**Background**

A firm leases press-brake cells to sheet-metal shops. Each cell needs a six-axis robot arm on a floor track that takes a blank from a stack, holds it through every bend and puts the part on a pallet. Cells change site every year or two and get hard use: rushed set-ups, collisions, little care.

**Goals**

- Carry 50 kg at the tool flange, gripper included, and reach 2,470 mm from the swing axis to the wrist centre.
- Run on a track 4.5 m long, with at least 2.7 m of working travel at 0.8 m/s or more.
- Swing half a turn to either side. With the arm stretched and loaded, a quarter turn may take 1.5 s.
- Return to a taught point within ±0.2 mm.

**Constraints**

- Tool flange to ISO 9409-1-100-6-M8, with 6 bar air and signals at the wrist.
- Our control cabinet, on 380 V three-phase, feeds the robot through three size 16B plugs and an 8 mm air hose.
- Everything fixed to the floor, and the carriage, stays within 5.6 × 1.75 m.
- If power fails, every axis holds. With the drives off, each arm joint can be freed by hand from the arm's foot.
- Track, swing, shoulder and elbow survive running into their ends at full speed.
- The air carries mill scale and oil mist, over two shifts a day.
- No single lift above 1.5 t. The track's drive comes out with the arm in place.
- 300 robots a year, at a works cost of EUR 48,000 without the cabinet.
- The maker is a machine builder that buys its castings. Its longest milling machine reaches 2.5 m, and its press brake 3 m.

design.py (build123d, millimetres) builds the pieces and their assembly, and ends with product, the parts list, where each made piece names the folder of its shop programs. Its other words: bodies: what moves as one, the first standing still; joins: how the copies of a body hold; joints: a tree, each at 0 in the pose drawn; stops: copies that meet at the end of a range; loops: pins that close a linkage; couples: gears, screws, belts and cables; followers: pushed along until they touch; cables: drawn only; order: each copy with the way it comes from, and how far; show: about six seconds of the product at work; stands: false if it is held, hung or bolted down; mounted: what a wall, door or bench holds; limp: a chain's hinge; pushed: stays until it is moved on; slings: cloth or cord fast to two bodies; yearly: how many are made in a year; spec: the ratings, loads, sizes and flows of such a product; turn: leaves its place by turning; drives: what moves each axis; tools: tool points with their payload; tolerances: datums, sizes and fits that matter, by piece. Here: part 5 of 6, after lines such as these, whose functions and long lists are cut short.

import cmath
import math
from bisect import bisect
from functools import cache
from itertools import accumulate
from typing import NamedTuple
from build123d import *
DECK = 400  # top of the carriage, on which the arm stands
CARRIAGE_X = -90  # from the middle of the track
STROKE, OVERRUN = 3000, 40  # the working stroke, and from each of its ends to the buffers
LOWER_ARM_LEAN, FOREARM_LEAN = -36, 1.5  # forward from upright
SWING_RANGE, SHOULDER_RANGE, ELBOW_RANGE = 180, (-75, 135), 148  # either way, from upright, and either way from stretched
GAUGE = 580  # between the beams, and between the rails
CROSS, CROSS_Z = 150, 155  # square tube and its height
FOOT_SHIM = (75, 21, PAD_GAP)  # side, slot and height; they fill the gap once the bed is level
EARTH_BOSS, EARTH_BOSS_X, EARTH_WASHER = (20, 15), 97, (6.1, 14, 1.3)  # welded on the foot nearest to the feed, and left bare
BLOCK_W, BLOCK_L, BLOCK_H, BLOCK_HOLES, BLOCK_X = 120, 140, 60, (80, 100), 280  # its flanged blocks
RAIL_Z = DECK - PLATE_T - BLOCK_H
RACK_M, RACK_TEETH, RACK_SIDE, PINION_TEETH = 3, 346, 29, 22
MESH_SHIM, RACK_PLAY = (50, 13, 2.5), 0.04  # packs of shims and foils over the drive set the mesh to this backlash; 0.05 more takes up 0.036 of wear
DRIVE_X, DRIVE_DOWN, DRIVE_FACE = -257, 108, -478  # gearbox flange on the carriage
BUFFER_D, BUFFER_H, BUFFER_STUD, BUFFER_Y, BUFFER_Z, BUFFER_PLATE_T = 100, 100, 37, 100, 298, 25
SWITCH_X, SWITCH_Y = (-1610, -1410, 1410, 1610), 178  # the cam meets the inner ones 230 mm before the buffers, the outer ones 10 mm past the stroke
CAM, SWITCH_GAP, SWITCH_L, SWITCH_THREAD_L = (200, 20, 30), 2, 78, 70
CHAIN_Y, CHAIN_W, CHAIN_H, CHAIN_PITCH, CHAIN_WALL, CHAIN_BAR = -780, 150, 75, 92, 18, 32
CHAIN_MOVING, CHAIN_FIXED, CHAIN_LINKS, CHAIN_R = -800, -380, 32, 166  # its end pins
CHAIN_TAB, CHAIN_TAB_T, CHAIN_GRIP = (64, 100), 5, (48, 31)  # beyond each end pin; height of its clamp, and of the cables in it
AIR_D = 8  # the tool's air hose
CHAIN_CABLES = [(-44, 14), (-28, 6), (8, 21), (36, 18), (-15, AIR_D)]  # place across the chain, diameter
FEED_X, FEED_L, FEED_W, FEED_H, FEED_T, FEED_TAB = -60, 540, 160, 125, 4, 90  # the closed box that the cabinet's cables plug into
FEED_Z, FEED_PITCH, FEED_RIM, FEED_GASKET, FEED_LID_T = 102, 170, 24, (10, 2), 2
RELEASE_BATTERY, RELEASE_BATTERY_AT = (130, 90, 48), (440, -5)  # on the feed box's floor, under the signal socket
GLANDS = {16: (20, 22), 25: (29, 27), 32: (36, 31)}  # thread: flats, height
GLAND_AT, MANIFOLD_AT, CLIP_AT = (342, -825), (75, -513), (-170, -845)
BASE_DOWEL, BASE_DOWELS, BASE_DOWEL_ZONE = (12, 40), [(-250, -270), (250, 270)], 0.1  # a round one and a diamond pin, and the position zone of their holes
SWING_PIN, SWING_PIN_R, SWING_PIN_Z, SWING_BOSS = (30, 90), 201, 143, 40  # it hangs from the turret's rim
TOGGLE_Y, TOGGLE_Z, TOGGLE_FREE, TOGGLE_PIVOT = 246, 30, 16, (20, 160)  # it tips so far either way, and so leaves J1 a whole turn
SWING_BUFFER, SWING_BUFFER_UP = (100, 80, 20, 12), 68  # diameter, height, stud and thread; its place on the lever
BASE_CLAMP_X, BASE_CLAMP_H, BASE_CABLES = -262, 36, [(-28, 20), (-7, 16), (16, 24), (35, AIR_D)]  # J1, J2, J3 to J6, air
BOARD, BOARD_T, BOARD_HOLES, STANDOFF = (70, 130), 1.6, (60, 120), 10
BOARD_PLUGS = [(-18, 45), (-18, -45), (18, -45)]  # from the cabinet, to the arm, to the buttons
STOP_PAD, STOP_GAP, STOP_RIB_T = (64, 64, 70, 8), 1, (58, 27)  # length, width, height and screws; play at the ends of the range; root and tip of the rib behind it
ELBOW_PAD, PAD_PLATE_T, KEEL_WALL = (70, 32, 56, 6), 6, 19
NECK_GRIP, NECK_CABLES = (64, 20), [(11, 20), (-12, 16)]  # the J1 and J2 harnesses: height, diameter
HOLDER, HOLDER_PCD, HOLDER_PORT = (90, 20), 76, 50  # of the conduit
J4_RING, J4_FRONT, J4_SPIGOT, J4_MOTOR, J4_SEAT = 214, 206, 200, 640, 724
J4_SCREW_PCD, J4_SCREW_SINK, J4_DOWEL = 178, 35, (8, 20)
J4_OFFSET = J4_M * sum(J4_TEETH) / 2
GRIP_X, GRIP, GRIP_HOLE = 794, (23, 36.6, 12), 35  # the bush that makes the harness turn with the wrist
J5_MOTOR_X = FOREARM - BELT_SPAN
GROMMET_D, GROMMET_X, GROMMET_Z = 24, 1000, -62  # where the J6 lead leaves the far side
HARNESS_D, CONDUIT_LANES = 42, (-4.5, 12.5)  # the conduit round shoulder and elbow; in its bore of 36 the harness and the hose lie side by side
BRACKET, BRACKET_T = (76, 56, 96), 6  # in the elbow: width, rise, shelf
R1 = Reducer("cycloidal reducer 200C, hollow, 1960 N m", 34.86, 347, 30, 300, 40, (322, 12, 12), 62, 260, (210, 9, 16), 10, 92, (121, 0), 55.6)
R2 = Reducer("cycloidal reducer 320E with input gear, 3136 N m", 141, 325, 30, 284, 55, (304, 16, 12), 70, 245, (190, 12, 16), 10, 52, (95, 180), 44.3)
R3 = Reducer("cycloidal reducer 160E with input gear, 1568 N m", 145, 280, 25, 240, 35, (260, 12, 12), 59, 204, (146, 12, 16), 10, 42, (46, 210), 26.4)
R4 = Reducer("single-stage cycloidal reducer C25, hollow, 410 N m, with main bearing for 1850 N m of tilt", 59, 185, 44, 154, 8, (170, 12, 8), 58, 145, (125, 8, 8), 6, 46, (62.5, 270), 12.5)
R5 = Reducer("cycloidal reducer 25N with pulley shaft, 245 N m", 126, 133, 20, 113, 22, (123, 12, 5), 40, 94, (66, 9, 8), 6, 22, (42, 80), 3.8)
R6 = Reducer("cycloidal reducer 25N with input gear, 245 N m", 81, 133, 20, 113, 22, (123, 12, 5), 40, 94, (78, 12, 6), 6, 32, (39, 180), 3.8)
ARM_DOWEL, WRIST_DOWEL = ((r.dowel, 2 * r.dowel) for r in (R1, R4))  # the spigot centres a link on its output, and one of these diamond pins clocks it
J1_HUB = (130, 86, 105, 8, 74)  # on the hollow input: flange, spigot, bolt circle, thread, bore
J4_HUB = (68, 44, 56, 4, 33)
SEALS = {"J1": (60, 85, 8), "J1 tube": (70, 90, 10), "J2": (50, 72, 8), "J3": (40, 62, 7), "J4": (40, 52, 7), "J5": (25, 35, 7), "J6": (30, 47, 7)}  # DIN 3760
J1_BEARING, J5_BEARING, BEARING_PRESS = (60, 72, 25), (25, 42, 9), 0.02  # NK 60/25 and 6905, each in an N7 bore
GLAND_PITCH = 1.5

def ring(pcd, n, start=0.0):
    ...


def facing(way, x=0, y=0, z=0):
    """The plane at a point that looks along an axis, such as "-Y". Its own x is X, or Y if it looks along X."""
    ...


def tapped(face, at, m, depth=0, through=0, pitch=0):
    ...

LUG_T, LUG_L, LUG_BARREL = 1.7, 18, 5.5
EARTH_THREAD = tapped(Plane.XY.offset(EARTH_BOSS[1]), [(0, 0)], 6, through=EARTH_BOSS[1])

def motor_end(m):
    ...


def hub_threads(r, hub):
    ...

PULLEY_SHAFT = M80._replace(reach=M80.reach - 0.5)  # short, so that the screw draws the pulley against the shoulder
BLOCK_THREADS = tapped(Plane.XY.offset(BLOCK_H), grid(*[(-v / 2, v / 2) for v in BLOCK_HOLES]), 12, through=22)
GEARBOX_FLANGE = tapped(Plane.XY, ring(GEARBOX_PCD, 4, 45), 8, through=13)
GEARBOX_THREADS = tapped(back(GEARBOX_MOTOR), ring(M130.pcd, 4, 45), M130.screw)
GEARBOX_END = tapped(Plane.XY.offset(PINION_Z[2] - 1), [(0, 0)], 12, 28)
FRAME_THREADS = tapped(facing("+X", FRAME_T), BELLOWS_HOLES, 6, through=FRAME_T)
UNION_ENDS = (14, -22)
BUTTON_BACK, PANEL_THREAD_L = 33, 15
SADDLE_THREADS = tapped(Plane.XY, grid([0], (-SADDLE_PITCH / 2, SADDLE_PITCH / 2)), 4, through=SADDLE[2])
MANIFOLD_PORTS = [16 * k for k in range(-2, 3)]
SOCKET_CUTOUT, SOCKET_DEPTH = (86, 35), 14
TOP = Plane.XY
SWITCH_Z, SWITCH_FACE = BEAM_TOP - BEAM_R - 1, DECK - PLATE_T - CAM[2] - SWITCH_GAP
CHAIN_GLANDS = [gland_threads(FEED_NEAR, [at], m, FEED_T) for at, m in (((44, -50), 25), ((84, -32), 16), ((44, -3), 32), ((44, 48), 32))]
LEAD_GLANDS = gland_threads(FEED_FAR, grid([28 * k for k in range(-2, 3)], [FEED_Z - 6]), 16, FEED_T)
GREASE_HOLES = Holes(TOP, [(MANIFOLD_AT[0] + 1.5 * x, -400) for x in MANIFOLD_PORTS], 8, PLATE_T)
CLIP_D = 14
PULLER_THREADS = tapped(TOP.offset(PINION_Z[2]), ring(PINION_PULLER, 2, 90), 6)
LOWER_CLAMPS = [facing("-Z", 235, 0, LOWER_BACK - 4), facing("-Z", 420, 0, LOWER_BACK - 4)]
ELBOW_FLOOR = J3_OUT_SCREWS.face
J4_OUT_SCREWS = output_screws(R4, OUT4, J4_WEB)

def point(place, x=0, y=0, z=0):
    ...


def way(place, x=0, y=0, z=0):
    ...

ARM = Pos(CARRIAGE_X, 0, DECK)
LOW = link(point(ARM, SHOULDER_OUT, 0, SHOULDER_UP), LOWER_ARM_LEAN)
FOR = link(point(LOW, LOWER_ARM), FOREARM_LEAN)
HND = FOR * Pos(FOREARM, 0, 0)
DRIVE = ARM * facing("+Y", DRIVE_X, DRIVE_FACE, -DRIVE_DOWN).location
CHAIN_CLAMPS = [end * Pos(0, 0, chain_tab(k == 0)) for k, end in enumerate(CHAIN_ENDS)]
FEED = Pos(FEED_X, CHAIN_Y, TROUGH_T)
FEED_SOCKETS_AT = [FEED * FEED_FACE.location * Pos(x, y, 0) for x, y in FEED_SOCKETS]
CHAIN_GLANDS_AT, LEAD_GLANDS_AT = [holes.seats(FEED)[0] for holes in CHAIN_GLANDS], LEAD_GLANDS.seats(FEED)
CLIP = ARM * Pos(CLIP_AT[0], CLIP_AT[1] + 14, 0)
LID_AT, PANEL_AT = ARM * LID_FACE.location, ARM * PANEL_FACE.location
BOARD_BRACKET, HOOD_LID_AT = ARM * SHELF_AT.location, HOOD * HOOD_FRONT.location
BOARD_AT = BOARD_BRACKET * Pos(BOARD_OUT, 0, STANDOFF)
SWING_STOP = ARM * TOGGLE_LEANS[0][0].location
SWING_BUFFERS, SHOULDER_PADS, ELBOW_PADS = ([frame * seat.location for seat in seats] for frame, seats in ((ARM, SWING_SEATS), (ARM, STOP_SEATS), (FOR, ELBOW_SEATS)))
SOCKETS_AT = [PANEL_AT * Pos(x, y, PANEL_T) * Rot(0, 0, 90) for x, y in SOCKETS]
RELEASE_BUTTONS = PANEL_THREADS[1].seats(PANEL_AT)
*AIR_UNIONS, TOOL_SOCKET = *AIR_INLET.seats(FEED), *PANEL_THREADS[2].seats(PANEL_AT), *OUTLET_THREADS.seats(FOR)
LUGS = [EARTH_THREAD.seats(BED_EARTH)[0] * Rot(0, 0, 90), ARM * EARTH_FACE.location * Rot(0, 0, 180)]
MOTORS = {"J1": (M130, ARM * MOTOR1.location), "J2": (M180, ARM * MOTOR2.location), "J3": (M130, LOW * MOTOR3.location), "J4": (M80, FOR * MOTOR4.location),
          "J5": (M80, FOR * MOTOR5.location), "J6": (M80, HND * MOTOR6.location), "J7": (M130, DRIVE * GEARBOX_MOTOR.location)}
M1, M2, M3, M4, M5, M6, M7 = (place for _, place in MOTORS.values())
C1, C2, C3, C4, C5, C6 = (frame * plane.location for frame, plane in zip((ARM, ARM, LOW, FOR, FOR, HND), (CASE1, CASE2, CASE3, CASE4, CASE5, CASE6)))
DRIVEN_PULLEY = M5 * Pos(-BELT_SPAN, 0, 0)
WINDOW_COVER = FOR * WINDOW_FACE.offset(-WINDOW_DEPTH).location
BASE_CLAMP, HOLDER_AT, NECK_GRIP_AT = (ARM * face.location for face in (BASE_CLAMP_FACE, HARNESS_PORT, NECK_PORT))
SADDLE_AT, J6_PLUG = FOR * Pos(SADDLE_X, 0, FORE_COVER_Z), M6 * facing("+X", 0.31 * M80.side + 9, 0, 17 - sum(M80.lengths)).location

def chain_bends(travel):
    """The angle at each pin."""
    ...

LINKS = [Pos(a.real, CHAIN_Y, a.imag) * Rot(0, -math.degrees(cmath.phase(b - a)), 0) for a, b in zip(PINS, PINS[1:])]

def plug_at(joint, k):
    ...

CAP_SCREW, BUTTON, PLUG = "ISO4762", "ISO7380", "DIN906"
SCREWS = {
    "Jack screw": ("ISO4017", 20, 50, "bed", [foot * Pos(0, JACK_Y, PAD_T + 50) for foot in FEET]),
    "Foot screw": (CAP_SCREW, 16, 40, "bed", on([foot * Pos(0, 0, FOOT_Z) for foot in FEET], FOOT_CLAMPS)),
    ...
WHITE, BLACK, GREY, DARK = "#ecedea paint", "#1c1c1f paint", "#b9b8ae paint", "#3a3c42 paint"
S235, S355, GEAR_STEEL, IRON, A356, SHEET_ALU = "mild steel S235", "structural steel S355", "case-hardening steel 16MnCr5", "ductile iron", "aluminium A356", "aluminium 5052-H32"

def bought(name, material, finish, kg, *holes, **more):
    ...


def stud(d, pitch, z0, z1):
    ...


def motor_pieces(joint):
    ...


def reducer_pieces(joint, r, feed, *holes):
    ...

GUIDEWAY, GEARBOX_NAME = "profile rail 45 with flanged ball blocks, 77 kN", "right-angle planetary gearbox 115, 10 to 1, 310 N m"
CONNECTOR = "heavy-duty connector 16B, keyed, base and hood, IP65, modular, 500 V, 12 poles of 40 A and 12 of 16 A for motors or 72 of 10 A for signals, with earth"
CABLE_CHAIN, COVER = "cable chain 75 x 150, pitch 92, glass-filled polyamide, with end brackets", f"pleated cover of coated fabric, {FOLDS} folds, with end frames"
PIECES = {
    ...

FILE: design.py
    **{name: {"bought": f"{standard} M{m}x{length}", "finish": "zinc steel" if standard in (BUTTON, "ISO4017") else "blackened steel"} for name, (standard, m, length, _, _) in SCREWS.items() if standard != PLUG},
    **{name: bought("taper screw plug DIN906 M10x1, steel, hexagon socket 5", "steel", "zinc steel", 0.004, **stud(m, 1, 0, -length)) for name, (standard, m, length, _, _) in SCREWS.items() if standard == PLUG},
    **{name: piece for joint in MOTORS for name, piece in motor_pieces(joint).items()},
    **reducer_pieces("J1", R1, "reducer input", hub_threads(R1, J1_HUB)), **reducer_pieces("J2", R2, "input gear"), **reducer_pieces("J3", R3, "input gear"),
    **reducer_pieces("J4", R4, "reducer input", hub_threads(R4, J4_HUB)), **reducer_pieces("J5", R5, "pulley shaft", motor_end(PULLEY_SHAFT)), **reducer_pieces("J6", R6, "input gear"),
    **{f"{name} seal": bought("rotary shaft seal {} x {} x {}, type A, {}".format(*SEALS[joint], rubber.lower()), f"rubber {rubber}", "black rubber", SEALS[joint][0] / 1800)
       for name, joint, rubber in (("J1", "J1", "FKM"), ("J1 tube", "J1 tube", "NBR"), ("J2", "J2", "FKM"), ("J3", "J3", "FKM"), ("J4", "J4", "FKM"), ("J5", "J5", "FKM"), ("Wrist", "J6", "NBR"))},
    **{f"{name} washer": {"bought": f"ISO7089 M{m}"} for name, m in (("J3 output", 16), ("J4 housing", 8), ("J4 output", 8), ("J5 output", 8), ("J5 case", 5))},
    "Datum dowel": {"bought": "ISO2338 10x30"},
    **{name: bought("diamond locating pin {} x {}{}, shank p6, hardened and ground steel".format(*size, " with collar" * collar), "bearing steel", "steel", kg)
       for name, size, collar, kg in (("Base diamond pin", BASE_DOWEL, True, 0.029), ("Arm dowel", ARM_DOWEL, False, 0.01), ("Wrist dowel", WRIST_DOWEL, False, 0.002), ("J4 housing dowel", J4_DOWEL, True, 0.007))},
    **{name: bought("hardened dowel pin {} m6 x {}, steel".format(*size), "bearing steel", "blackened steel", kg) for name, size, kg in (("Swing pin", SWING_PIN, 0.49), ("Swing stop pivot", TOGGLE_PIVOT, 0.39))},
    "Jack nut": {"bought": "ISO4032 M20"}, "Buffer nut": {"bought": "ISO4032 M12"}, "Switch nut": {"bought": "ISO4035 M12x1"}, "Base dowel": {"bought": "ISO2338 12x40"},
    "J5 pilot bearing outer ring": {"bought": "BEARING 6801"}, "J5 pilot bearing inner ring": {"bought": "BEARING 6801"},
    **{f"J5 bearing {side} ring": bought("thin section bearing {} x {} x {}, radial, 7 kN".format(*J5_BEARING), "bearing steel", "steel", kg) for side, kg in (("outer", 0.027), ("inner", 0.015))},
    "J1 bearing outer ring": bought("needle roller bearing without inner ring {} x {} x {}".format(*J1_BEARING), "bearing steel", "steel", 0.185),
    **{name: bought("slotted machinery shims {0} x {0}, slot {1}, stacked to suit".format(*size), "stainless steel 304", "steel", kg) for name, size, kg in (("Shim pack", FOOT_SHIM, 0.09), ("Mesh shim", MESH_SHIM, 0.04))},
    "Earth boss": bought("weld-on earthing boss {} x {}, M6, stainless".format(*EARTH_BOSS), "stainless steel 304", "steel", 0.034, EARTH_THREAD),
    "Earth washer": bought("toothed conical contact washer M6, {} x {} x {}".format(*EARTH_WASHER), "steel", "zinc steel", 0.001),
    "Motor plate washer": bought("thick washer DIN 7349 M5, 15 x 2, hardened", "steel", "zinc steel", 0.002), "Earth lug": bought("bare ring terminal 6 mm2, M6", "copper", "nickel", 0.002),
    "Standoff": bought("brass spacer M3, 10 long, tapped through", "brass", "brass", 0.002, tapped(TOP.offset(STANDOFF), [(0, 0)], 3, through=STANDOFF)),
    "Rail": bought(GUIDEWAY, "bearing steel", "steel", 41.5), "Runner block": bought(GUIDEWAY, "bearing steel", "steel", 2.8, BLOCK_THREADS),
    "Rack": bought("rack module 3, 29 x 29, quality 6, hardened and ground, three lengths", "steel C45", "steel", 18.6),
    "Track pinion": bought(f"pinion module {RACK_M}, {PINION_TEETH} teeth, quality 6, case-hardened, teeth and keyed bore ground", GEAR_STEEL, "steel", 0.9, PULLER_THREADS),
    "Buffer": bought(f"cellular polyurethane buffer {BUFFER_D} x {BUFFER_H} with M12 stud, 600 J", "rubber", "black rubber", 0.6, **stud(12, 1.75, 0, -BUFFER_STUD)),
    "Swing buffer": bought("solid polyurethane buffer {} x {} with M12 stud, 55 Shore D, 2200 J".format(*SWING_BUFFER), "rubber", "black rubber", 0.8, **stud(12, 1.75, 0, -SWING_BUFFER[2])),
    **{name: bought("solid polyurethane stop pad {} x {} x {} on a steel plate, 55 Shore D, {joules} J".format(*size, joules=joules), "rubber", "black rubber", kg)
       for name, size, joules, kg in (("Shoulder buffer", STOP_PAD, 1450, 0.45), ("Elbow buffer", ELBOW_PAD, 600, 0.22))},
    "Proximity switch": bought("inductive proximity switch M12, 24 V, range 4 mm", "brass", "nickel", 0.03, **stud(12, 1, -2, -SWITCH_THREAD_L - 2)),
    **{f"Chain {part}": bought(CABLE_CHAIN, "PA6-GF30", "#2c2d31 plastic", 0.27) for part in ("foot", "link", "head")},
    **{f"{side} bellows": bought(COVER, "fabric", "#222225 fabric", 6) for side in ("Left", "Right")}, "Bellows frame": bought(COVER, "aluminium", BLACK, 1.4, FRAME_THREADS),
    "Track gearbox": bought(GEARBOX_NAME, "aluminium", "aluminium", 10.5, GEARBOX_THREADS, GEARBOX_FLANGE), "Track gearbox output": bought(GEARBOX_NAME, "alloy steel", "steel", 2.2, GEARBOX_END),
    "Track gearbox input": bought(GEARBOX_NAME, "alloy steel", "steel", 1.2),
    **{name: bought(f"brass cable gland M{m} x 1.5, long thread, {GLANDS[m][0]} across flats, cable {span} mm, IP68", "brass", "nickel", kg, **stud(m, GLAND_PITCH, 0, -8))
       for name, m, span, kg in (("Lead gland", 16, "5 to 9", 0.025), ("Cable gland", 25, "10 to 17", 0.06), ("Motor cable gland", 32, "14 to 21", 0.1), ("Signal cable gland", 32, "14 to 21", 0.1))},
    "Air union": bought(f"push-in bulkhead union M16 x 1.5, {AIR_D} mm tube, 10 bar", "brass", "nickel", 0.04, **stud(16, GLAND_PITCH, 0, UNION_ENDS[1] + 5)),
    "Release button": bought("panel push button 16 mm, momentary, flush, 3 A", "brass", "nickel", 0.018, **stud(16, 1, 0, -PANEL_THREAD_L)),
    "Tool socket": bought("panel socket M12 A, 8 pins, with leads and a long M16 x 1.5 thread, 30 V, 2 A", "brass", "nickel", 0.022, **stud(16, GLAND_PITCH, 0, -PANEL_THREAD_L)),
    "Feed gasket": bought(f"self-adhesive EPDM foam sealing strip {FEED_GASKET[0]} x 3", "rubber foam", "black rubber", 0.01),
    "Release battery": bought("24 V backup unit {} x {} x {}, NiMH battery 2 Ah with charger, regulated output 4 A, no feed back to the supply".format(*RELEASE_BATTERY), "PA6", "black plastic", 0.8),
    "Base clamp": bought("split cable clamp for four cables, polyamide with rubber inserts", "PA6", "black plastic", 0.09),
    "Neck grip": bought(f"split rubber cord grip, squeezed into a {NECK_GRIP[0]} mm hole, for two cables", "rubber NBR", "black rubber", 0.07),
    "Conduit holder": bought(f"split flange holder for {HARNESS_D} mm conduit, with strain relief, polyamide", "PA6", "black plastic", 0.055),
    "Lead saddle": bought("cable saddle with two M4 threads, polyamide", "PA6", "black plastic", 0.008, SADDLE_THREADS),
    **{name: bought(f"split cable clamp {d} mm, polypropylene", "PP", "black plastic", d / 700) for name, d in (("Cable clamp", CLIP_D), ("Harness clamp", HARNESS_D), ("Conduit clamp", HARNESS_D))},
    "Chain clamp": bought("split cable clamp for five cables, strain relief of the cable chain, polyamide", "PA6", "black plastic", 0.18),
    "Harness grip": bought(f"split rubber cord grip, squeezed into a {GRIP_HOLE} mm hole, for a {GRIP[0]} mm cable", "rubber NBR", "black rubber", 0.012),
    "Lead grommet": bought("cable grommet for a 24 mm hole and a 10 mm cable", "rubber NBR", "black rubber", 0.008),
    "Grease manifold": bought("grease distributor, five outlets, with nipple", "aluminium", "aluminium", 0.2),
    "Feed socket": bought(CONNECTOR, "aluminium", "aluminium", 0.25), "Base socket": bought(CONNECTOR, "aluminium", "aluminium", 0.25), "Base plug": bought(CONNECTOR, "aluminium", "aluminium", 0.45),
    "Pulley": bought("timing pulley HTD 5M, 24 teeth, 15 mm belt, bore 19, keyway", "aluminium 6061", "aluminium", 0.045),
    "Belt": bought("timing belt round-tooth 5 mm, 15 wide, endless, 650 long, 130 teeth", "rubber", "black rubber", 0.033, flexible=True),
}
COUNT = {"Floor pad": 10, "Foot plate": 10, "Shim pack": 20, "Jack nut": 10, "Earth lug": 2, "Beam": 2, "Cross member": 5, "Beam cap": 4, "End plate": 2, "Rail seat": 4, "Rack seat": 2, "Rail": 2, "Bellows guide": 2, "Guide arm": 10,
         "Buffer plate": 2, "Buffer": 4, "Buffer nut": 4, "Switch bracket": 4, "Proximity switch": 4, "Switch nut": 4, "Trough": 2, "Runner block": 4, "Striker": 2, "Bellows plate": 2, "Drive cheek": 2,
         "Feed socket": 3, "Chain link": CHAIN_LINKS, "Chain clamp": 2, "Bellows frame": 4, "Standoff": 4, "Base socket": 2, "Base plug": 2, "Harness clamp": 2,
         "Motor plate washer": 4, "Cable gland": 2, "Lead gland": 6, "Air union": 3, "Datum dowel": 6, "Arm dowel": 3, "Wrist dowel": 3, "Release button": 7, "J1 tube liner": 2, "Shoulder buffer": 2,
         "Swing buffer": 2, "Elbow buffer": 2, "Mesh shim": 6, "Earth washer": 2,
         **{f"{name} washer": len(SCREWS[f"{name} screw"][4]) for name in ("J3 output", "J4 housing", "J4 output", "J5 output", "J5 case")}, **{name: len(row[4]) for name, row in SCREWS.items()}}


def every(*names):
    """All copies of these pieces; a name with a number stands for that copy."""
    return [copy for name in names for copy in ([name] if name[-1].isdigit() else [f"{name}-{k + 1}" for k in range(COUNT.get(name, 1))])]


def housing(joint):
    return [name for name in motor_pieces(joint) if "rotor" not in name]


def motor(joint):
    return [f"{joint} motor {part}" for part in ("stator", "rotor", "brake", "encoder")]


BODIES = {
    "bed": [],
    "carriage": ["Carriage plate", "Runner block", "Striker", "Switch cam", "Bellows plate", "Left bellows", "Right bellows", "Bellows frame-3", "Bellows frame-4", "Chain tongue", "Chain head", "Chain clamp-2",
                 "Drive plate", "Drive cheek", "Track gearbox", *housing("J7"), "Hood floor", "Hood wall", "Hood top",
                 "Cable gland-1", "Cable clamp", "Grease manifold", "Base dowel", "Base diamond pin", "Base", "Box lid", "Standoff", "Service board", "Connector plate", "Earth lug-2", "Base socket", "Base plug", "J1 cable tube", "J1 reducer output",
                 "Datum dowel", "Arm dowel-1", "Base clamp", "Release button", "Air union-2", "J1 tube liner",
                 "Liner keeper", "Board bracket", "Earth washer-2", "Mesh shim", "Hood lid", "Swing stop pivot", "Swing buffer"],
    "swing stop": ["Swing stop"],
    "turret": ["Turret", "Swing pin", "J1 reducer case", "J1 seal", "J1 tube seal", "Neck grip", "Conduit holder", "Shoulder buffer", "J1 bearing outer ring", *housing("J1"), "J2 reducer case", "J2 seal", *housing("J2")],
    "lower arm": ["Lower arm", "J2 reducer output", "Arm dowel-2", "Hub cap", "Harness clamp", "J3 reducer case", "J3 seal", *housing("J3")],
    "forearm": ["Forearm", "J3 reducer output", "Arm dowel-3", "J3 output washer", "Forearm cover", "Lead saddle", "J4 pointer", "Elbow buffer", "J4 housing washer", "J4 housing dowel",
                "Harness bracket", "Conduit clamp", "J4 housing", "J4 cable tube", "J4 reducer case", "J4 seal", *housing("J4")],
    "wrist": ["Wrist housing", "J4 reducer output", "Wrist dowel-1", "J4 output washer", "J5 case washer", "J5 seal", "Air union-3", "Tool socket", "Wrist seal-1", "Harness grip",
              "J5 reducer case", "J5 bearing outer ring", "J5 motor plate", "Motor plate washer", *housing("J5"), "Belt", "Belt cover", "Window cover", "Lead grommet"],
    "hand": ["Wrist body", "J5 reducer output", "Wrist dowel-2", "J5 output washer", "J5 pilot bearing outer ring", "Wrist cap", "J6 reducer case", "Wrist seal-2", *housing("J6")],
    "flange": ["Tool flange", "J6 reducer output", "Wrist dowel-3"],
    "track pinion": ["Track pinion", "Pinion washer", "Track gearbox output"], "J7 rotor": ["J7 motor rotor", "Track gearbox input"],
    "J1 input": ["J1 reducer input", "J1 centre gear"], "J1 rotor": ["J1 motor rotor", "J1 pinion"],
    "J2 rotor": ["J2 motor rotor", "J2 input gear"], "J3 rotor": ["J3 motor rotor", "J3 input gear"],
    "J4 input": ["J4 reducer input", "J4 centre gear"], "J4 rotor": ["J4 motor rotor", "J4 pinion"],
    "J5 input": ["J5 pulley shaft", "J5 bearing inner ring", "J5 pilot bearing inner ring", "Pulley-2"], "J5 rotor": ["J5 motor rotor", "Pulley-1"], "J6 rotor": ["J6 motor rotor", "J6 input gear"],
    **{f"link {k + 1}": [copy] for k, copy in enumerate(every("Chain link"))},
}


def hinge(name, parent, child, place, limits=None, sense=1):
    return {"name": name, "type": "hinge", "on": parent, "moves": child, "at": point(place), "axis": way(place, z=sense), **({"range": limits} if limits else {})}


def geared(follows, drive, ratio, *between, **more):
    return {"follows": follows, "drive": drive, "ratio": ratio, "between": every(*between), **more}


def drive(joint, number, rated, peak, speed):
    return {"joint": joint, "by": every(f"{number} motor stator", f"{number} motor rotor"), "rated": rated, "peak": peak, "speed": speed, "brake": True}


def put(*names, by=TOP.location, z=1, travel=150):
    """These come along the Z axis of a frame, from its + or - side."""
    return {"put": [name if name[0] == "@" else copy for name in names for copy in ([name] if name[0] == "@" else every(name))], "from": way(by, z=z), "travel": travel}


def fasten(name, first=0, last=None, reach=40):
    """One step for each way that these screws point."""
    _, _, length, _, seats = SCREWS[name]
    steps = {}
    for k, seat in list(enumerate(seats))[first:last]:
        steps.setdefault(tuple(round(v, 4) + 0.0 for v in way(seat, z=1)), []).append(f"{name}-{k + 1}")
    return [{"put": copies, "from": list(direction), "travel": length + reach} for direction, copies in steps.items()]


def group(name, *steps):
    return {"group": name, "steps": [{"put": every(*steps[0])}, *steps[1:]]}


def plugs(joint):
    return [put(f"{joint} {kind} plug", by=plug_at(joint, k), travel=40) for k, kind in enumerate(("power", "encoder"))]


def servo(joint, gear, screw):
    """A motor with its gear keyed and screwed on."""
    return group(f"{joint} drive", motor(joint), put(gear, by=MOTORS[joint][1], travel=100), *fasten(screw))


def reducer(joint, *more):
    return [f"{joint} reducer case", f"{joint} reducer output", *more]


ALONG, ACROSS = facing("+X").location, facing("+Y").location
ORDER = [
    {"put": every("Floor pad")},
    group("bed", ["Beam-1"], put("Cross member", "Buffer plate", by=ACROSS), put("Beam-2", by=ACROSS), put("Foot plate", z=-1),
          put("Beam cap-1", "Beam cap-2", by=ALONG), put("Beam cap-3", "Beam cap-4", by=ALONG, z=-1), put("Switch bracket"),
          *(put(seat) for seat in every("Rail seat")), *(put(seat, by=ACROSS, z=-1) for seat in every("Rack seat")),
          put(*every("Guide arm")[:5], by=ACROSS), put(*every("Guide arm")[5:], by=ACROSS, z=-1), put("Earth boss"), put("Bellows guide")),
    put("@bed", travel=300),
    *({"put": every(name)[k::2], "path": [[0, 0, lift], [0, side, 0]]} for name, lift in (("Jack nut", 10), ("Jack screw", 55)) for k, side in enumerate((250, -250))),
    put(*every("Shim pack")[1::4], *every("Shim pack")[2::4], by=ALONG), put(*every("Shim pack")[0::4], *every("Shim pack")[3::4], by=ALONG, z=-1),
    *fasten("Foot screw", reach=330), put("Earth lug-1", travel=330), put("Earth washer-1", travel=330), *fasten("Bed earth screw", reach=330),
    put("Rail"), *fasten("Rail screw"), put("Runner block-1", "Runner block-2", by=ALONG, z=-1, travel=2100), put("Runner block-3", "Runner block-4", by=ALONG, travel=2300),
    put("Rack", by=ACROSS, z=-1, travel=300), *fasten("Rack screw"),
    put("Buffer-1", "Buffer-2", by=ALONG, z=-1, travel=60), put("Buffer-3", "Buffer-4", by=ALONG, travel=60),
    put("Buffer nut-1", "Buffer nut-2", by=ALONG, travel=30), put("Buffer nut-3", "Buffer nut-4", by=ALONG, z=-1, travel=30), put("Proximity switch"), put("Switch nut"),
    group("trough", ["Trough-1"], put("Chain anchor")), put("@trough"),
    group("feed lid", ["Feed lid"], put("Feed gasket", z=-1)),
    group("feed", ["Trough-2"], put("Feed wall"), put("Feed plate"), put("Feed rim"), put("Feed socket", "Air union-1", by=ACROSS), *fasten("Feed socket screw"),
          put("Cable gland-2", "Lead gland-1", "Motor cable gland", "Signal cable gland", by=ALONG, z=-1, travel=20), put(*every("Lead gland")[1:], by=ALONG, travel=20), put("Release battery"),
          put("@feed lid"), *fasten("Feed lid screw")), put("@feed"),

    group("track drive", ["Drive plate"], put("Drive cheek", by=DRIVE, z=-1), *fasten("Cheek screw"),
          put("Track gearbox", "Track gearbox output", "Track gearbox input", by=DRIVE, z=-1, travel=320), *fasten("Gearbox screw"),
          put("Track pinion", by=DRIVE), put("Pinion washer", by=DRIVE), *fasten("Track pinion screw"), put(*motor("J7"), by=M7, z=-1), *fasten("J7 motor screw"), *plugs("J7")),
    group("carriage", ["Carriage plate"], put("Datum dowel", z=-1), put("Striker", "Switch cam", z=-1), *fasten("Striker screw"), *fasten("Cam screw"), put("Base dowel", "Base diamond pin")),
    put("@carriage", travel=300), *fasten("Block screw"),
    put("@track drive", by=ACROSS, z=-1, travel=520), put(*every("Mesh shim")[:3], by=ALONG, z=-1, travel=60), put(*every("Mesh shim")[3:], by=ALONG, travel=60), *fasten("Drive screw"),
    put("Chain tongue", "Cable gland-1", "Cable clamp", "Grease manifold"), *fasten("Tongue screw"), *fasten("Cable clamp screw"), *fasten("Manifold screw"),
    group("left bellows", ["Left bellows", "Bellows frame-1", "Bellows frame-4"], put("Bellows plate-2", by=ALONG), *fasten("Bellows screw", 5)), put("@left bellows"),
    group("right bellows", ["Right bellows", "Bellows frame-2", "Bellows frame-3"], put("Bellows plate-1", by=ALONG, z=-1), *fasten("Bellows screw", 0, 5)), put("@right bellows"), *fasten("Bellows plate screw"),
    put("End plate-1", by=ALONG), put("End plate-2", by=ALONG, z=-1), *fasten("End plate screw"), *fasten("Bellows end screw"),
    group("cable chain", ["Chain foot"], *({"put": [copy], "in_place": "opened"} for copy in every("Chain link", "Chain head"))),  # sold snapped together, link by link
    put("@cable chain", by=ALONG, z=-1, travel=2450), put("Chain clamp", travel=60), *fasten("Chain foot screw"), *fasten("Chain head screw"),
    group("hood", ["Hood floor"], put("Hood wall"), put("Hood top")), put("@hood", by=ACROSS, z=-1, travel=450), *fasten("Hood screw"), put("Hood lid", by=HOOD_LID_AT), *fasten("Hood lid screw"),
    group("J1 reducer", reducer("J1", "J1 reducer input"), put("Arm dowel-1", by=C1), put("J1 centre gear"), *fasten("J1 gear screw")),
    group("J1 tube", ["J1 cable tube"], put("J1 tube liner-1", z=-1), put("J1 tube liner-2")),
    group("base", ["Base"], *({"put": [copy], "path": [way(place, z=SWING_BUFFER[2] + 8), [0, 0, 200]]} for copy, place in zip(every("Swing buffer"), SWING_BUFFERS)),
          put("Swing stop", by=SWING_STOP * ACROSS, travel=200), put("Swing stop pivot", by=ACROSS, travel=200)),
    group("swing", ["Turret"], put("J1 tube seal", "Swing pin", z=-1), put("J1 bearing outer ring"), put("J1 seal"),
          put("@J1 reducer", z=-1), *fasten("J1 case screw"), put("@base", z=-1), *fasten("J1 output screw"),
          put("@J1 tube", z=-1, travel=350), put("Liner keeper", z=-1), *fasten("J1 tube screw"), *fasten("Base grease plug")),
    put("@swing"), *fasten("Base screw"),
    put("Base clamp", travel=200), *fasten("Base clamp screw"), put("Neck grip", by=NECK_GRIP_AT), put("Conduit holder", by=HOLDER_AT), *fasten("Holder screw"),
    *(put(copy, by=place, travel=40) for copy, place in zip(every("Shoulder buffer"), SHOULDER_PADS)), *fasten("Shoulder buffer screw"),
    servo("J1", "J1 pinion", "J1 pinion screw"), put("@J1 drive", travel=250), *fasten("J1 motor screw"), *plugs("J1"),
    group("J2 reducer", reducer("J2"), put("Arm dowel-2", by=C2)), put("@J2 reducer", by=C2), *fasten("J2 case screw"), put("J2 seal", by=M2, z=-1),
    servo("J2", "J2 input gear", "J2 gear screw"), put("@J2 drive", by=M2, z=-1, travel=220), *fasten("J2 motor screw"), *plugs("J2"), *fasten("Turret grease plug"),
    put("Lower arm", by=C2), *fasten("J2 output screw"), *fasten("J2 fill plug"), put("Hub cap", "Harness clamp", by=C2), *fasten("Hub cap screw"), *fasten("Harness clamp screw"),
    group("J3 reducer", reducer("J3"), put("Arm dowel-3", by=C3)), put("@J3 reducer", by=C3), *fasten("J3 case screw"), put("J3 seal", by=M3, z=-1),
    servo("J3", "J3 input gear", "J3 gear screw"), put("@J3 drive", by=M3, z=-1), *fasten("J3 motor screw"), *plugs("J3"), *fasten("Elbow grease plug"),
    group("forearm", ["Forearm"], *(put(copy, by=place, travel=100) for copy, place in zip(every("Elbow buffer"), ELBOW_PADS)), *fasten("Elbow buffer screw"), put("J4 housing dowel", by=C4)),
    put("@forearm", by=C3), put("J3 output washer", by=C3), *fasten("J3 output screw"), *fasten("J3 fill plug"),
    put("Harness bracket", by=C3, travel=200), *fasten("Bracket screw"), put("Conduit clamp", by=C3), *fasten("Conduit clamp screw"),
    servo("J4", "J4 pinion", "J4 pinion screw"),
    group("J4 housing", ["J4 housing"], put("J4 cable tube", by=C4), put("J4 seal", by=M4, z=-1), put("@J4 drive", by=M4, z=-1), *fasten("J4 motor screw"), *fasten("J4 grease plug")),
    put("@J4 housing", by=C4, travel=250), put("J4 housing washer", by=C4), *fasten("J4 housing screw"),
    group("J4 reducer", reducer("J4", "J4 reducer input"), put("Wrist dowel-1", by=C4), put("J4 centre gear", by=C4, z=-1), *fasten("J4 gear screw")),
    put("@J4 reducer", by=C4), *fasten("J4 case screw"),
    group("forearm cover", ["Forearm cover"], put("Lead saddle", by=FOR, z=-1), *fasten("Saddle screw")), put("@forearm cover", by=FOR), *fasten("Forearm cover screw"),
    group("wrist housing", ["Wrist housing"], put("Harness grip", by=C4, z=-1), put("Wrist seal-1", by=C4, z=-1), put("J5 seal", by=C5),
          put("Lead grommet", "Air union-3", "Tool socket", by=FOR, z=-1, travel=40), *fasten("J4 fill plug")),
    put("@wrist housing", by=C4),  # its screws go in from the side, round the neck, and take an L-key or a ratchet
    *({"put": [copy], "path": [way(FOR, x=lift), way(FOR * J4_OUT_SCREWS.face.location, 1.5 * x, 1.5 * y)]}
      for name, lift in (("J4 output washer", 5), ("J4 output screw", 35.5)) for copy, (x, y) in zip(every(name), J4_OUT_SCREWS.at)),
    put("J4 pointer", by=FOR), *fasten("Pointer screw"),
    group("J5 shaft", ["J5 pulley shaft"], put("J5 bearing outer ring", "J5 bearing inner ring", by=C5, z=-1), put("J5 pilot bearing outer ring", "J5 pilot bearing inner ring", by=C5)),
    group("J5 reducer", reducer("J5"), put("Wrist dowel-2", by=C5), put("@J5 shaft", by=C5, z=-1)),
    servo("J6", "J6 input gear", "J6 gear screw"), group("J6 reducer", reducer("J6"), put("Wrist dowel-3", by=C6)),
    group("hand", ["Wrist body"], put("Wrist seal-2", by=M6, z=-1), put("@J6 reducer", by=C6), *fasten("J6 case screw"), *fasten("J6 grease plug"), *fasten("J5 fill plug"),
          put("@J5 reducer", by=C5, z=-1), put("J5 output washer", by=C5), *fasten("J5 output screw"), put("Wrist cap", by=C5), *fasten("Wrist cap screw"),
          put("@J6 drive", by=M6, z=-1, travel=280), *fasten("J6 motor screw", reach=130), put("J6 motor plug", by=J6_PLUG, travel=40),
          put("Tool flange", by=C6), *fasten("J6 output screw"), *fasten("J6 fill plug")),
    put("@hand", by=C5, travel=250), put("J5 case washer", by=FOR), *fasten("J5 case screw"), *fasten("J5 grease plug"),
    group("J5 drive", motor("J5"), put("J5 motor plate", by=M5), *fasten("J5 motor screw")),
    put("@J5 drive", by=M5, travel=250), put("Motor plate washer", by=M5), *fasten("Motor plate screw"), put("Pulley-1", "Pulley-2", by=M5), *fasten("Motor pulley screw"), *fasten("Reducer pulley screw"),
    {"put": every("Belt"), "in_place": "wound"},  # it goes on together with the two pulleys
    put("Belt cover", by=FOR), *fasten("Belt cover screw"), put("Window cover", by=WINDOW_COVER), *fasten("Window screw"),
    group("board bracket", ["Board bracket"], put("Standoff"), *fasten("Standoff screw")), put("@board bracket", by=PANEL_AT, travel=200), *fasten("Board bracket screw"), put("Service board"), *fasten("Board screw"),
    group("panel", ["Connector plate"], put("Release button", "Air union-2", by=PANEL_AT)), put("@panel", by=PANEL_AT), *fasten("Connector plate screw"), put("Base socket", by=PANEL_AT), *fasten("Socket screw"),
    put("Box lid", travel=60), *fasten("Lid screw"),  # once the board's three plugs are in
    put("Earth lug-2"), put("Earth washer-2"), *fasten("Earth screw"), put("Base plug", by=PANEL_AT),
]
WELDS = [*((f"Beam-{k}", part) for k in (1, 2) for part in every("Cross member", "Buffer plate", f"Rail seat-{2 * k - 1}", f"Rail seat-{2 * k}")),
         *((f"Beam-{2 - k % 2}", part) for k, part in enumerate(every("Foot plate"))), *zip(("Beam-2", "Beam-1", "Beam-1", "Beam-2"), every("Beam cap")),
         *(("Beam-1", part) for part in every("Rack seat")), *(("Beam-2", part) for part in every("Switch bracket")),
         *((other, arm) for k, arm in enumerate(every("Guide arm")) for other in (f"Beam-{2 - k // 5}", f"Bellows guide-{1 + k // 5}")), ("Trough-1", "Chain anchor-1"), ("Foot plate-6", "Earth boss-1"),
         *((a, b) for a in ("Feed plate-1", "Feed wall-1") for b in ("Trough-2", "Feed rim-1")), ("Feed plate-1", "Feed wall-1"),
         ("Hood floor-1", "Hood wall-1"), ("Hood top-1", "Hood wall-1")]  # MAG fillets, stitched along the seats; TIG on hood and feed box
PRESSED = [("J1 seal-1", "Turret-1"), ("J1 tube seal-1", "Turret-1"), ("J2 seal-1", "Turret-1"), ("J3 seal-1", "Lower arm-1"), ("J4 seal-1", "J4 housing-1"), ("Wrist seal-1", "Wrist housing-1"),
           ("Wrist seal-2", "Wrist body-1"), ("J5 bearing outer ring-1", "Wrist housing-1"), ("J5 bearing inner ring-1", "J5 pulley shaft-1"),
           ("J1 bearing outer ring-1", "Turret-1"), ("J5 seal-1", "Wrist housing-1"), ("J5 pilot bearing inner ring-1", "J5 pulley shaft-1"), ("Track pinion-1", "Track gearbox output-1"),
           *((liner, "J1 cable tube-1") for liner in every("J1 tube liner")), ("Neck grip-1", "Turret-1"), ("Swing pin-1", "Turret-1"), ("Swing stop pivot-1", "Base-1"), ("J4 housing dowel-1", "Forearm-1"),
           *((dowel, f"J{k + 1} reducer output-1") for k, dowel in enumerate(every("Arm dowel", "Wrist dowel"))),
           ("Harness grip-1", "Wrist housing-1"), ("Lead grommet-1", "Wrist housing-1"), *((dowel, "Carriage plate-1") for dowel in every("Base dowel", "Base diamond pin", "Datum dowel"))]
BONDED = [*zip(every("Left bellows", "Right bellows", "Right bellows", "Left bellows"), every("Bellows frame")),  # by their maker
          ("Release battery-1", "Trough-2"),  # reclosable tape, so that it can be changed
          ("J4 cable tube-1", "J4 housing-1")]  # retaining compound, which also seals it
TRAVEL = [-STROKE / 2 - CARRIAGE_X, STROKE / 2 - CARRIAGE_X]
ELBOW_ANGLE = FOREARM_LEAN - LOWER_ARM_LEAN
SHOULDER_TRAVEL, ELBOW_TRAVEL = [lean - LOWER_ARM_LEAN for lean in SHOULDER_RANGE], [side * ELBOW_RANGE - ELBOW_ANGLE for side in (-1, 1)]
BENDS, CHAIN_BEND = chain_bends(0), 34


def buffered(joint, ends, r, lug, pads):
    """The stops just past both ends of a hinge's range."""
    return [{"joint": joint, "at": round(end + side * math.degrees(STOP_GAP / r), 2), "between": [lug, pad]} for end, side, pad in zip(ends, (-1, 1), pads)]


def cycle(*moves):
    """Each move (seconds, goal) starts and stops softly. Where the carriage runs, the chain rolls with it, 25 mm a step, and two of its pins take up the rest."""
    pose, steps = dict.fromkeys(("track", "swing", "shoulder", "elbow", "roll", "bend", "turn"), 0), []
    clock = lambda part: 0.5 - math.sin(math.asin(1 - 2 * part) / 3)
    for seconds, goal in moves:
        count = math.ceil(abs(goal.get("track", pose["track"]) - pose["track"]) / 25)
        for k in range(1, count + 1):
            now = {name: pose[name] + (value - pose[name]) * k / count for name, value in goal.items()}
            chain = {f"chain {i + 1}": round(a - b, 4) for i, (a, b) in enumerate(zip(chain_bends(now["track"]), BENDS)) if i not in (18, 27)}
            steps.append({"move": {**now, **chain}, "seconds": seconds * (clock(k / count) - clock((k - 1) / count)), "steady": True})
        if not count:
            steps.append({"move": goal, "seconds": seconds})
        pose.update(goal)
    return steps


def cable(d, finish, *runs):
    """Each run is a body, its frame, and points in that frame. Where a clamp or plug aims the cable, that way follows the point."""
    spots = [(name, Vector(point(frame, *p[:3]))) for name, frame, *points in runs for p in points]
    aims = [way(frame, *p[3]) if p[3:] else None for _, frame, *points in runs for p in points]
    chords = [(b - a) / (b - a).length ** 2 for (_, a), (_, b) in zip(spots, spots[1:])]
    ways = [aim or (a + b).normalized() for aim, a, b in zip(aims, [chords[0], *chords], [*chords, chords[-1]])]
    return {"d": d, "finish": finish, "through": [[name, list(spot), list(heading)] for (name, spot), heading in zip(spots, ways)]}


def through_gland(place, m, sense=1):
    """Outward, or inward."""
    return ("bed", place, *[(0, 0, z) for z in (-12, -8, GLANDS[m][1], GLANDS[m][1] + 4)][::sense])


def from_socket(name, place, along=0, across=0, sense=1):
    """Away from the back of an insert, or toward it."""
    return (name, place, *[(along, across, -SOCKET_DEPTH), (along, across, -SOCKET_DEPTH - 2)][::sense])


def through_chain(lane):
    """Through both clamps of the chain, and the links between them."""
    y = CHAIN_CABLES[lane][0]
    grip = [(x, y, CHAIN_GRIP[1]) for x in (CHAIN_TAB[0], CHAIN_TAB[1] - 3, CHAIN_TAB[1])]
    return [("bed", CHAIN_CLAMPS[0], *grip[::-1]), *((f"link {k + 1}", place, (CHAIN_PITCH / 2, y, 0)) for k, place in enumerate(LINKS)), ("carriage", CHAIN_CLAMPS[1], *grip)]


def feed_cable(lane, finish, start, inside, outside, *runs):
    """From a feed socket out of the box, through the chain, and on."""
    return cable(CHAIN_CABLES[lane][1], finish, start, ("bed", FEED, *inside), through_gland(CHAIN_GLANDS_AT[lane], CHAIN_GLANDS[lane].d), ("bed", FEED, outside), *through_chain(lane), *runs)


def to_plug(name, joint, k):
    return (name, plug_at(joint, k), (0, 0, 52), (0, 0, 48))


def from_board(plug, along):
    x, y = BOARD_PLUGS[plug]
    return ("carriage", BOARD_AT, (x + along, y, 12), (x + along, y, 14))


def over_board(plug, along, r, sense=1):
    """Up from a plug, and down past the board's nearer end."""
    x, y = BOARD_PLUGS[plug]
    out = math.copysign(1, y)
    arch = [(x + along, y + out * r * (1 - u), 12 + r * v, (0, sense * out * v, sense * u)) for u, v in ring(2, 12)[:7]]
    return ("carriage", BOARD_AT, *arch[::sense])


def to_harness(lane, across=0, up=0):
    """Into its end, behind the base's clamp."""
    return ("carriage", BASE_CLAMP, (-20, BASE_CABLES[lane][0] + across, BASE_CLAMP_H / 2 + up))


def up_j1(lane, x, y, *points):
    """Through the base's clamp, under its roof and up the lined J1 tube."""
    return [("carriage", BASE_CLAMP, *((along, BASE_CABLES[lane][0], BASE_CLAMP_H / 2) for along in (-22, 15, 25))), ("carriage", ARM, *points, (x, y, 125), (x, y, 150), (x, y, 270)), ("turret", ARM, (x, y, 295))]


def through_neck(k):
    return ("turret", NECK_GRIP_AT, *((0, NECK_CABLES[k][0], z) for z in (-2, 0, NECK_GRIP[1], NECK_GRIP[1] + 2)))


def floor_lead(lane):
    """From under the bed over the trough's wall, and in at a gland of the feed box's far end."""
    y, z = LEAD_GLANDS.at[lane]
    x = FEED_L + 114 - 10 * lane
    return [("bed", FEED, (x, 270, 1), (x, 250, 1), (x, 180, z / 2), (x, 110, z), (x, y + 44, z), (x - 14, y + 12, z)), through_gland(LEAD_GLANDS_AT[lane], 16, -1)]


def switch_lead(x, lane, *points):
    y, high = SWITCH_Y - 10 - 7 * lane, CROSS_Z + CROSS / 2 + 4
    tail, down = SWITCH_FACE - SWITCH_L, FEED_X + floor_lead(lane)[0][2][0]
    toward = math.copysign(1, down - x)
    return cable(5, PUR, ("bed", WORLD, (x, SWITCH_Y, tail), (x, SWITCH_Y, tail - 1), *((x + run * toward, SWITCH_Y, high + 1) for run in (24, 26)), (x + 110 * toward, y, high), (x + 160 * toward, y, high),
                          (down - 80 * toward, y, high), (down - 50 * toward, y, high), (down, y - 8, high - 60), (down, y - 30, 60), (down, 60, 4), (down, 40, 4)),
                 *floor_lead(lane), ("bed", FEED, *points), from_socket("bed", FEED_SOCKETS_AT[2], 8 + 8 * lane, sense=-1))


def button_lead(k, *points):
    """Two cores from the board's third plug."""
    return cable(3, PUR, from_board(2, 4.5 - 1.5 * k), ("carriage", ARM, *points), ("carriage", RELEASE_BUTTONS[k], (0, 0, -BUTTON_BACK - 2), (0, 0, -BUTTON_BACK)))


def grease_line(k, *points):
    """From an outlet of the manifold down through the plate."""
    x, (hole_x, hole_y) = MANIFOLD_AT[0] + MANIFOLD_PORTS[k], GREASE_HOLES.at[k]
    return cable(4, "copper", ("carriage", ARM, (x, MANIFOLD_AT[1] + 28, 10), (x, MANIFOLD_AT[1] + 36, 10), (hole_x, hole_y - 18, 16), (hole_x, hole_y, -2), (hole_x, hole_y, -28), *points))


WORLD, PALE, PUR, ORANGE, EARTH = Location(), "#e4e4e0 rubber", "black rubber", "#e2702a rubber", "#b8c226 rubber"
HOOD_MOUTH, IN_UNION = [(0, 0, 136), (0, 0, 130)], [(0, 0, UNION_ENDS[1] + 15), (0, 0, UNION_ENDS[1]), (0, 0, UNION_ENDS[1] - 2)]
J1_FORK, J2_FORK, J3_FORK, FORE_FORK, WRIST_FORK = (250, -178, 540), (305, -175, 312), (380, 0, -380), (240, 0, -5), (850, 0, 0)  # where the harnesses part
CLAMP_Z, CONDUIT_Z = LOWER_CLAMPS[0].origin.Z - HARNESS_D / 2 - 6, ELBOW_FLOOR.origin.Z + BRACKET[1] + BRACKET_T + HARNESS_D / 2 + 6
PORT_Z, PORT_X = RAIL_Z + 49 - DECK, BLOCK_X - BLOCK_L / 2 - 12
# The cabinet (3 x 380 V, 32 A; seven drive channels; 24 V 10 A) is left out; its cables plug into the three feed sockets.
# Motor rail, 400 V from the drives: J1, J3 and J7 9 A (peak 27) on 2.5 mm2; J2 13 A (39) on 4 mm2; J4, J5 and J6 2.4 A (7) on 0.75 mm2. Each has four cores with its earth.
#   The drives limit and fuse each motor's current, and read its thermal protector through the encoder.
# Brake rail, 24 V 4 A, one output a brake: two cores to each motor's power plug. Stop buttons, gates and the enabling switch open two channels in the cabinet,
#   which cut the drives' torque and drop all seven brakes. A 33 V suppressor across each coil lets its current die fast.
#   By hand, an arm's brake opens only while the enable button and its own, in series on the base's panel, are both held. The cabinet reads the line between them, and so finds a stuck one.
#   The battery in the feed box is charged from the buttons' supply, and feeds it through the signal cable when the cabinet's 24 V fails.
# Encoder rail, 5 V 0.2 A each, with a data pair; the service board's 3.6 V lithium cell keeps the arm's turn counts, over a pair of its own that nowhere meets the brakes' return.
#   If a count is lost, the drives stay off until the joint is mastered.
# Sensor rail, 24 V 0.1 A: four track switches, each on a three-core lead to the signal feed socket. The inner two hold the carriage to 200 mm/s, or stop it, and the left one is home;
#   the outer two open the stop circuit. The brake alone takes 220 mm from 1 m/s, and 25 mm from 200 mm/s.
# Tool rail, 24 V 2 A with six signals, to the M12 socket on the wrist; air, 6 bar, from the union beside the feed sockets to the one on the wrist. The tool carries its own valves.
# Feed socket 1 and the orange cable: J7's motor, brake and encoder. Socket 2 and the thick pale cable: the arm's motors. Socket 3 and the thin one: its brakes, encoders and tool.
#   J1, J2, J3 and J7 are on the 40 A poles, J4 to J6 on the 16 A ones.
# Earth: a 6 mm2 lead each from feed socket 2 to bare metal on the bed and on the base's casting; the sockets' frames earth the feed box and the panel, and the motors' cores the other links.
# In the arm, one harness each runs to J1, to J2 and to J3 to J6, and parts into a power and an encoder lead at each motor but J6's, which has one lead for both. No motor has a fan.
#   They are robot cable for 360 degrees of twist a metre either way, and hang free for 0.8 m between the base's clamp and the turret's grips.
# Where a harness parts or meets a socket, its cores aren't drawn one by one, nor is the hose from the shoulder to the wrist, where it lies in the harness's sleeve
CABLES = [
    feed_cable(2, PALE, from_socket("bed", FEED_SOCKETS_AT[1]), [(256, 9, 99), (195, -31, 81), (97, -18, 53)], (-128, 2, 44),
               ("carriage", WORLD, (-639, -754, 449), (-602, -680, 462), (-699, -533, 477), (-849, -374, 485), (-850, -150, 498), (-780, -35, 502), (-690, -6, 502)), ("carriage", SOCKETS_AT[0], *HOOD_MOUTH)),
    feed_cable(3, PALE, from_socket("bed", FEED_SOCKETS_AT[2], -20), [(408, 15, 96), (347, -21, 71), (235, 21, 40), (111, 50, 42)], (-130, 42, 44),
               ("carriage", WORLD, (-648, -730, 453), (-614, -666, 484), (-720, -530, 519), (-812, -364, 508), (-795, -200, 506), (-740, -108, 502), (-675, -86, 502)), ("carriage", SOCKETS_AT[1], *HOOD_MOUTH)),
    feed_cable(1, EARTH, from_socket("bed", FEED_SOCKETS_AT[1], -32), [(222, 38, 100), (160, 12, 88), (80, -20, 84)], (-120, -30, 64),
               ("carriage", WORLD, (-630, -790, 444), (-575, -700, 425), (-520, -520, 409), (-480, -330, 410), (-440, -250, 430)), ("carriage", LUGS[1], (LUG_L + 4, 0, 3.3), (LUG_L, 0, 3.1))),
    cable(6, EARTH, ("bed", LUGS[0], (LUG_L, 0, 3.1), (LUG_L + 20, 0, 3.1)), ("bed", WORLD, (65, -502, 36), (150, -520, 4), (440, -505, 4), (520, -470, 4)),
          *floor_lead(4), ("bed", FEED, (490, 52, 80), (420, 48, 66), (345, 34, 82), (308, 42, 98)), from_socket("bed", FEED_SOCKETS_AT[1], 30, sense=-1)),
    feed_cable(0, ORANGE, from_socket("bed", FEED_SOCKETS_AT[0]), [(97, 6, 106), (73, -43, 75)], (-130, -47, 44),
               ("carriage", WORLD, (-560, -830, 432)), ("carriage", CLIP, (-60, 0, CLIP_D / 2 + 6), (-16, 0, CLIP_D / 2 + 6), (16, 0, CLIP_D / 2 + 6)),
               ("carriage", ARM, (-9, -879, 9), (151, -900, 29), (260, -860, 99), (326, -832, 78), *((*GLAND_AT, z) for z in (32, 27, -30, -36)), (300, -897, -119), (250, -908, -121), (134, -945, -108)), to_plug("carriage", "J7", 0)),
    cable(8, PUR, ("carriage", ARM, *((*GLAND_AT, z) for z in (27, -30, -36)), (325, -832, -105), (230, -878, -135), (150, -892, -114)), to_plug("carriage", "J7", 1)),
    cable(AIR_D, PUR, ("bed", AIR_UNIONS[0], *IN_UNION), ("bed", FEED, (-82, 18, 96), (-125, -12, 72), (-185, -15, 48)), *through_chain(4),
          ("carriage", WORLD, (-636, -776, 444), (-604, -680, 438), (-690, -480, 430), (-720, -200, 425), (-660, 0, 440), (-560, 42, 464)), ("carriage", AIR_UNIONS[1], (0, 0, 18), (0, 0, 14), (0, 0, -1))),
    *(switch_lead(x, lane, (FEED_L - 62 + 8 * lane, 21 * lane - 32, FEED_Z - 3)) for lane, x in enumerate(SWITCH_X[::-1])),
    cable(5, PUR, ("bed", FEED, (437, 10, RELEASE_BATTERY[2]), (437, 10, RELEASE_BATTERY[2] + 2)), from_socket("bed", FEED_SOCKETS_AT[2], -3, sense=-1)),
    # the connector box; nothing hangs on its lid, and the cell and the board's plugs are reached from above
    cable(8, PUR, from_socket("carriage", SOCKETS_AT[1], 28), ("carriage", ARM, (-331, -87, 124), (-294, -93, 116), (-273, -98, 129)), over_board(0, 0, 27, -1)),
    button_lead(0, (-319, 23, 174), (-319, 13, 146)), button_lead(1, (-310, 57, 165), (-320, 77, 152)), button_lead(2, (-304, 64, 167), (-316, 86, 123)), button_lead(3, (-300, 66, 168), (-308, 86, 99)),
    button_lead(4, (-308, 54, 171), (-323, 92, 148)), button_lead(5, (-302, 60, 170), (-310, 98, 128)), button_lead(6, (-294, 62, 167), (-302, 98, 105)),
    # each harness takes its motors' cores from the motor socket, its encoders' and the tool's from the signal socket, and its brakes' and the cell's from the board
    cable(9, PUR, from_socket("carriage", SOCKETS_AT[0], -32, -8), ("carriage", ARM, (-322, -20, 56)), to_harness(0, 1, -4)),
    cable(10, PUR, from_socket("carriage", SOCKETS_AT[0], -32, 3), ("carriage", ARM, (-321, -5, 55)), to_harness(1, 0, -3)),
    cable(9, PUR, from_socket("carriage", SOCKETS_AT[0], -26, 11), ("carriage", ARM, (-321, 10, 59)), to_harness(2, 0, -4)),
    cable(5, PUR, from_socket("carriage", SOCKETS_AT[1], -30, 6), ("carriage", ARM, (-321, -56, 60)), to_harness(0, -5, 4)),
    cable(5, PUR, from_socket("carriage", SOCKETS_AT[1], -18, 6), ("carriage", ARM, (-321, -45, 70)), to_harness(1, -3, 4)),
    cable(8, PUR, from_socket("carriage", SOCKETS_AT[1], -6, 8), ("carriage", ARM, (-319, -38, 95), (-314, -10, 80)), to_harness(2, -4, 6)),
    cable(4, PUR, over_board(1, -5, 16), ("carriage", ARM, (-264, 64, 112), (-288, -2, 92), (-300, -24, 68)), to_harness(0, 2, 6)),
    cable(4, PUR, over_board(1, 0, 16), ("carriage", ARM, (-272, 64, 106), (-294, 14, 72)), to_harness(1, 3, 5)),
    cable(6, PUR, over_board(1, 5, 22), ("carriage", ARM, (-285, 80, 96), (-304, 42, 62)), to_harness(2, 6, 5)),
    # J1
    cable(20, PALE, *up_j1(0, -10, -11, (-159, -23, 34), (-79, -16, 35), (-26, -11, 71)), ("turret", ARM, (5, -20, 356), (84, -24, 403), (166, 15, 406), (263, 0, 356)), through_neck(0),
          ("turret", ARM, (309, -195, 356), (316, -227, 456), J1_FORK, (162, -128, 594)), to_plug("turret", "J1", 0)),
    cable(8, PUR, ("turret", ARM, J1_FORK, (200, -150, 610), (145, -133, 642)), to_plug("turret", "J1", 1)),
    # J2
    cable(16, PUR, *up_j1(1, 12, -10, (-155, -5, 24), (-70, -2, 18), (-6, -8, 62)), ("turret", ARM, (27, -14, 345), (88, -20, 373), (172, -3, 349), (261, -16, 318)), through_neck(1),
          ("turret", ARM, J2_FORK, (362, -217, 325)), to_plug("turret", "J2", 0)),
    cable(8, PUR, ("turret", ARM, J2_FORK, (335, -245, 340), (385, -270, 362)), to_plug("turret", "J2", 1)),
    # J3 to J6 and the air; in their conduit a loop round the shoulder, two clamps, a loop round the elbow
    cable(24, PALE, *up_j1(2, -3, 12, (-160, 18, 31), (-77, 16, 32), (-19, 13, 73)), ("turret", ARM, (31, 13, 370), (129, 11, 391), (187, 13, 358), (225, 45, 311)), ("turret", HOLDER_AT, *((CONDUIT_LANES[0], 0, z) for z in (-4, 0)))),
    cable(AIR_D, PUR, ("carriage", AIR_UNIONS[1], *IN_UNION), ("carriage", ARM, (-316, 39, 54), (-290, 35, 44)), *up_j1(3, 17, 9, (-160, 36, 30), (-60, 32, 24), (4, 18, 66)),
          ("turret", ARM, (31, 18, 342), (90, 40, 362), (170, 48, 330), (242, 78, 276)), ("turret", HOLDER_AT, *((CONDUIT_LANES[1], 0, z) for z in (-4, 0)))),
    cable(HARNESS_D, PALE, ("turret", HOLDER_AT, (0, 0, 0), (0, 0, HOLDER[1], (0, 0, 1))), ("turret", ARM, (267, 267, 255), (328, 328, 240), (458, 370, 287), (515, 335, 431)),
          ("lower arm", LOW, (62, -28, -305), *((x, 0, CLAMP_Z, (1, 0, 0)) for x in (220, 435)), (507, 17, -278), (558, 57, -290), (612, 154, -308), (665, 276, -273), (668, 353, -163)),
          ("forearm", WORLD, (-235, 60, 1140), (-131, -12, 1151), (-37, -19, 1218)), ("forearm", FOR, (-46, 14, -7), *((x, 0, CONDUIT_Z, (1, 0, 0)) for x in (43, 73)), FORE_FORK)),
    cable(12, PUR, ("lower arm", LOW, (255, 0, CLAMP_Z), (310, 0, -290), J3_FORK, (455, 0, -436)), to_plug("lower arm", "J3", 0)),
    cable(8, PUR, ("lower arm", LOW, J3_FORK, (430, 0, -450), (485, 0, -483)), to_plug("lower arm", "J3", 1)),
    # the leads of J4 and J5 have slack to lift the forearm's cover, and to plug J5 in before it goes down into the wrist
    *(cable(d, PUR, ("forearm", FOR, FORE_FORK, (310, y, 6), (372, 2 * y, 34), (380, 2 * y, 78), (375, y, 121)), ("forearm", SADDLE_AT, (-7, y, -8), (-4, y, -8), (8, y, -8)),
            ("forearm", FOR, (453, y, 118), (488, 2 * y, J4_OFFSET + 29), (494, 2 * y, J4_OFFSET + 29))) for d, y in ((6.5, -4), (6, 4))),
    cable(GRIP[0], PUR, ("forearm", FOR, FORE_FORK, (400, 0, -12), (600, 0, 0), (J4_MOTOR, 0, 0), (J4_SEAT, 0, 0)), ("wrist", FOR, (GRIP_X, 0, 0), (GRIP_X + GRIP[2], 0, 0), WRIST_FORK)),
    *(cable(d, PUR, ("wrist", FOR, WRIST_FORK, (900, 2 * y, 4), (960, 3 * y, 12), (1002, 3 * y, 54), (960, 2 * y, 96), (918, y, 50), (965, y, 2), (1015, y, 0), (J5_MOTOR_X - 34, y, 0))) for d, y in ((6.5, -9), (6, 9))),
    cable(10, PALE, ("wrist", FOR, WRIST_FORK, (951, 0, 7), *((GROMMET_X, 0, GROMMET_Z + z) for z in (17, 12, -3, -8)), (1040, 0, -235), (1175, 0, -260)), ("hand", HND, (-90, 0, -145)), ("hand", J6_PLUG, (0, 0, 52), (0, 0, 48))),
    cable(AIR_D, PUR, ("wrist", FOR, WRIST_FORK, (900, 0, -19)), ("wrist", AIR_UNIONS[2], *IN_UNION[::-1])),
    cable(6, PUR, ("wrist", FOR, WRIST_FORK, (915, 8, -14), (944, 3, -36)), ("wrist", TOOL_SOCKET, (0, 0, -PANEL_THREAD_L - 2), (0, 0, -PANEL_THREAD_L))),
    # grease to the four blocks and the rack
    grease_line(0, (GREASE_HOLES.at[0][0] - 30, -400, -50), (DRIVE_X + 120, -400, -70), (DRIVE_X + 55, -400, -110), (DRIVE_X + 48, -400, -132)),
    grease_line(1, (20, -370, -42), (-130, -300, PORT_Z), (8 - PORT_X, -GAUGE / 2, PORT_Z), (-PORT_X, -GAUGE / 2, PORT_Z)),
    grease_line(2, (62, -378, -40), (20, -325, -40), (-120, -180, -42), (-135, -100, -42), (-135, 220, -42), (20 - PORT_X, GAUGE / 2 - 2, PORT_Z), (-PORT_X, GAUGE / 2, PORT_Z)),
    grease_line(3, (107, -365, -45), (120, -310, -43), (136, -203, -38), (136, 221, -41), (PORT_X - 20, GAUGE / 2 - 2, PORT_Z), (PORT_X, GAUGE / 2, PORT_Z)),
    grease_line(4, (130, -372, -42), (150, -315, PORT_Z), (PORT_X - 15, -GAUGE / 2 - 1, PORT_Z), (PORT_X, -GAUGE / 2, PORT_Z)),
]

product = {
    "name": "Six-axis bending robot on a floor track",
    "yearly": 300,
    "pieces": PIECES,
    "bodies": {name: every(*parts, *(screw for screw, row in SCREWS.items() if row[3] == name)) for name, parts in BODIES.items()},
    "joins": [*([a, b, "weld"] for a, b in WELDS), *([a, b, "press"] for a, b in PRESSED), *([a, b, "glue"] for a, b in BONDED)],
    # Each range is the joint's own. The controller narrows them together where forearm and turret, or arm and bellows, would meet
    # Past each end of swing, shoulder and elbow a buffer takes the stretched, loaded arm and its rotor at full speed (2,200, 1,450 and 600 J) within 11, 6 and 5 degrees, before the castings could meet.
    "joints": [
        {"name": "track", "type": "slide", "on": "bed", "moves": "carriage", "at": point(ARM), "axis": [1, 0, 0], "range": TRAVEL},
        hinge("swing", "carriage", "turret", C1, [-SWING_RANGE, SWING_RANGE], -1),
        hinge("swing stop", "carriage", "swing stop", SWING_STOP, [0, 2 * TOGGLE_FREE]),
        hinge("shoulder", "turret", "lower arm", C2, SHOULDER_TRAVEL),
        hinge("elbow", "lower arm", "forearm", C3, ELBOW_TRAVEL, -1),
        hinge("roll", "forearm", "wrist", C4, [-180, 180]),
        hinge("bend", "wrist", "hand", C5, [-120, 120]),
        hinge("turn", "hand", "flange", C6, [-360, 360]),
        hinge("track pinion", "carriage", "track pinion", DRIVE), hinge("J7 rotor", "carriage", "J7 rotor", M7),
        hinge("J1 input", "turret", "J1 input", C1), hinge("J1 rotor", "turret", "J1 rotor", M1), hinge("J2 rotor", "turret", "J2 rotor", M2), hinge("J3 rotor", "lower arm", "J3 rotor", M3),
        hinge("J4 input", "forearm", "J4 input", C4), hinge("J4 rotor", "forearm", "J4 rotor", M4),
        hinge("J5 input", "wrist", "J5 input", DRIVEN_PULLEY), hinge("J5 rotor", "wrist", "J5 rotor", M5), hinge("J6 rotor", "hand", "J6 rotor", M6),
        *({**hinge(f"chain {k + 1}", f"link {k}" if k else "bed", f"link {k + 1}", place * ACROSS, [-bend - (k > 0), CHAIN_BEND - bend]), "limp": True} for k, (place, bend) in enumerate(zip(LINKS, BENDS))),
    ],
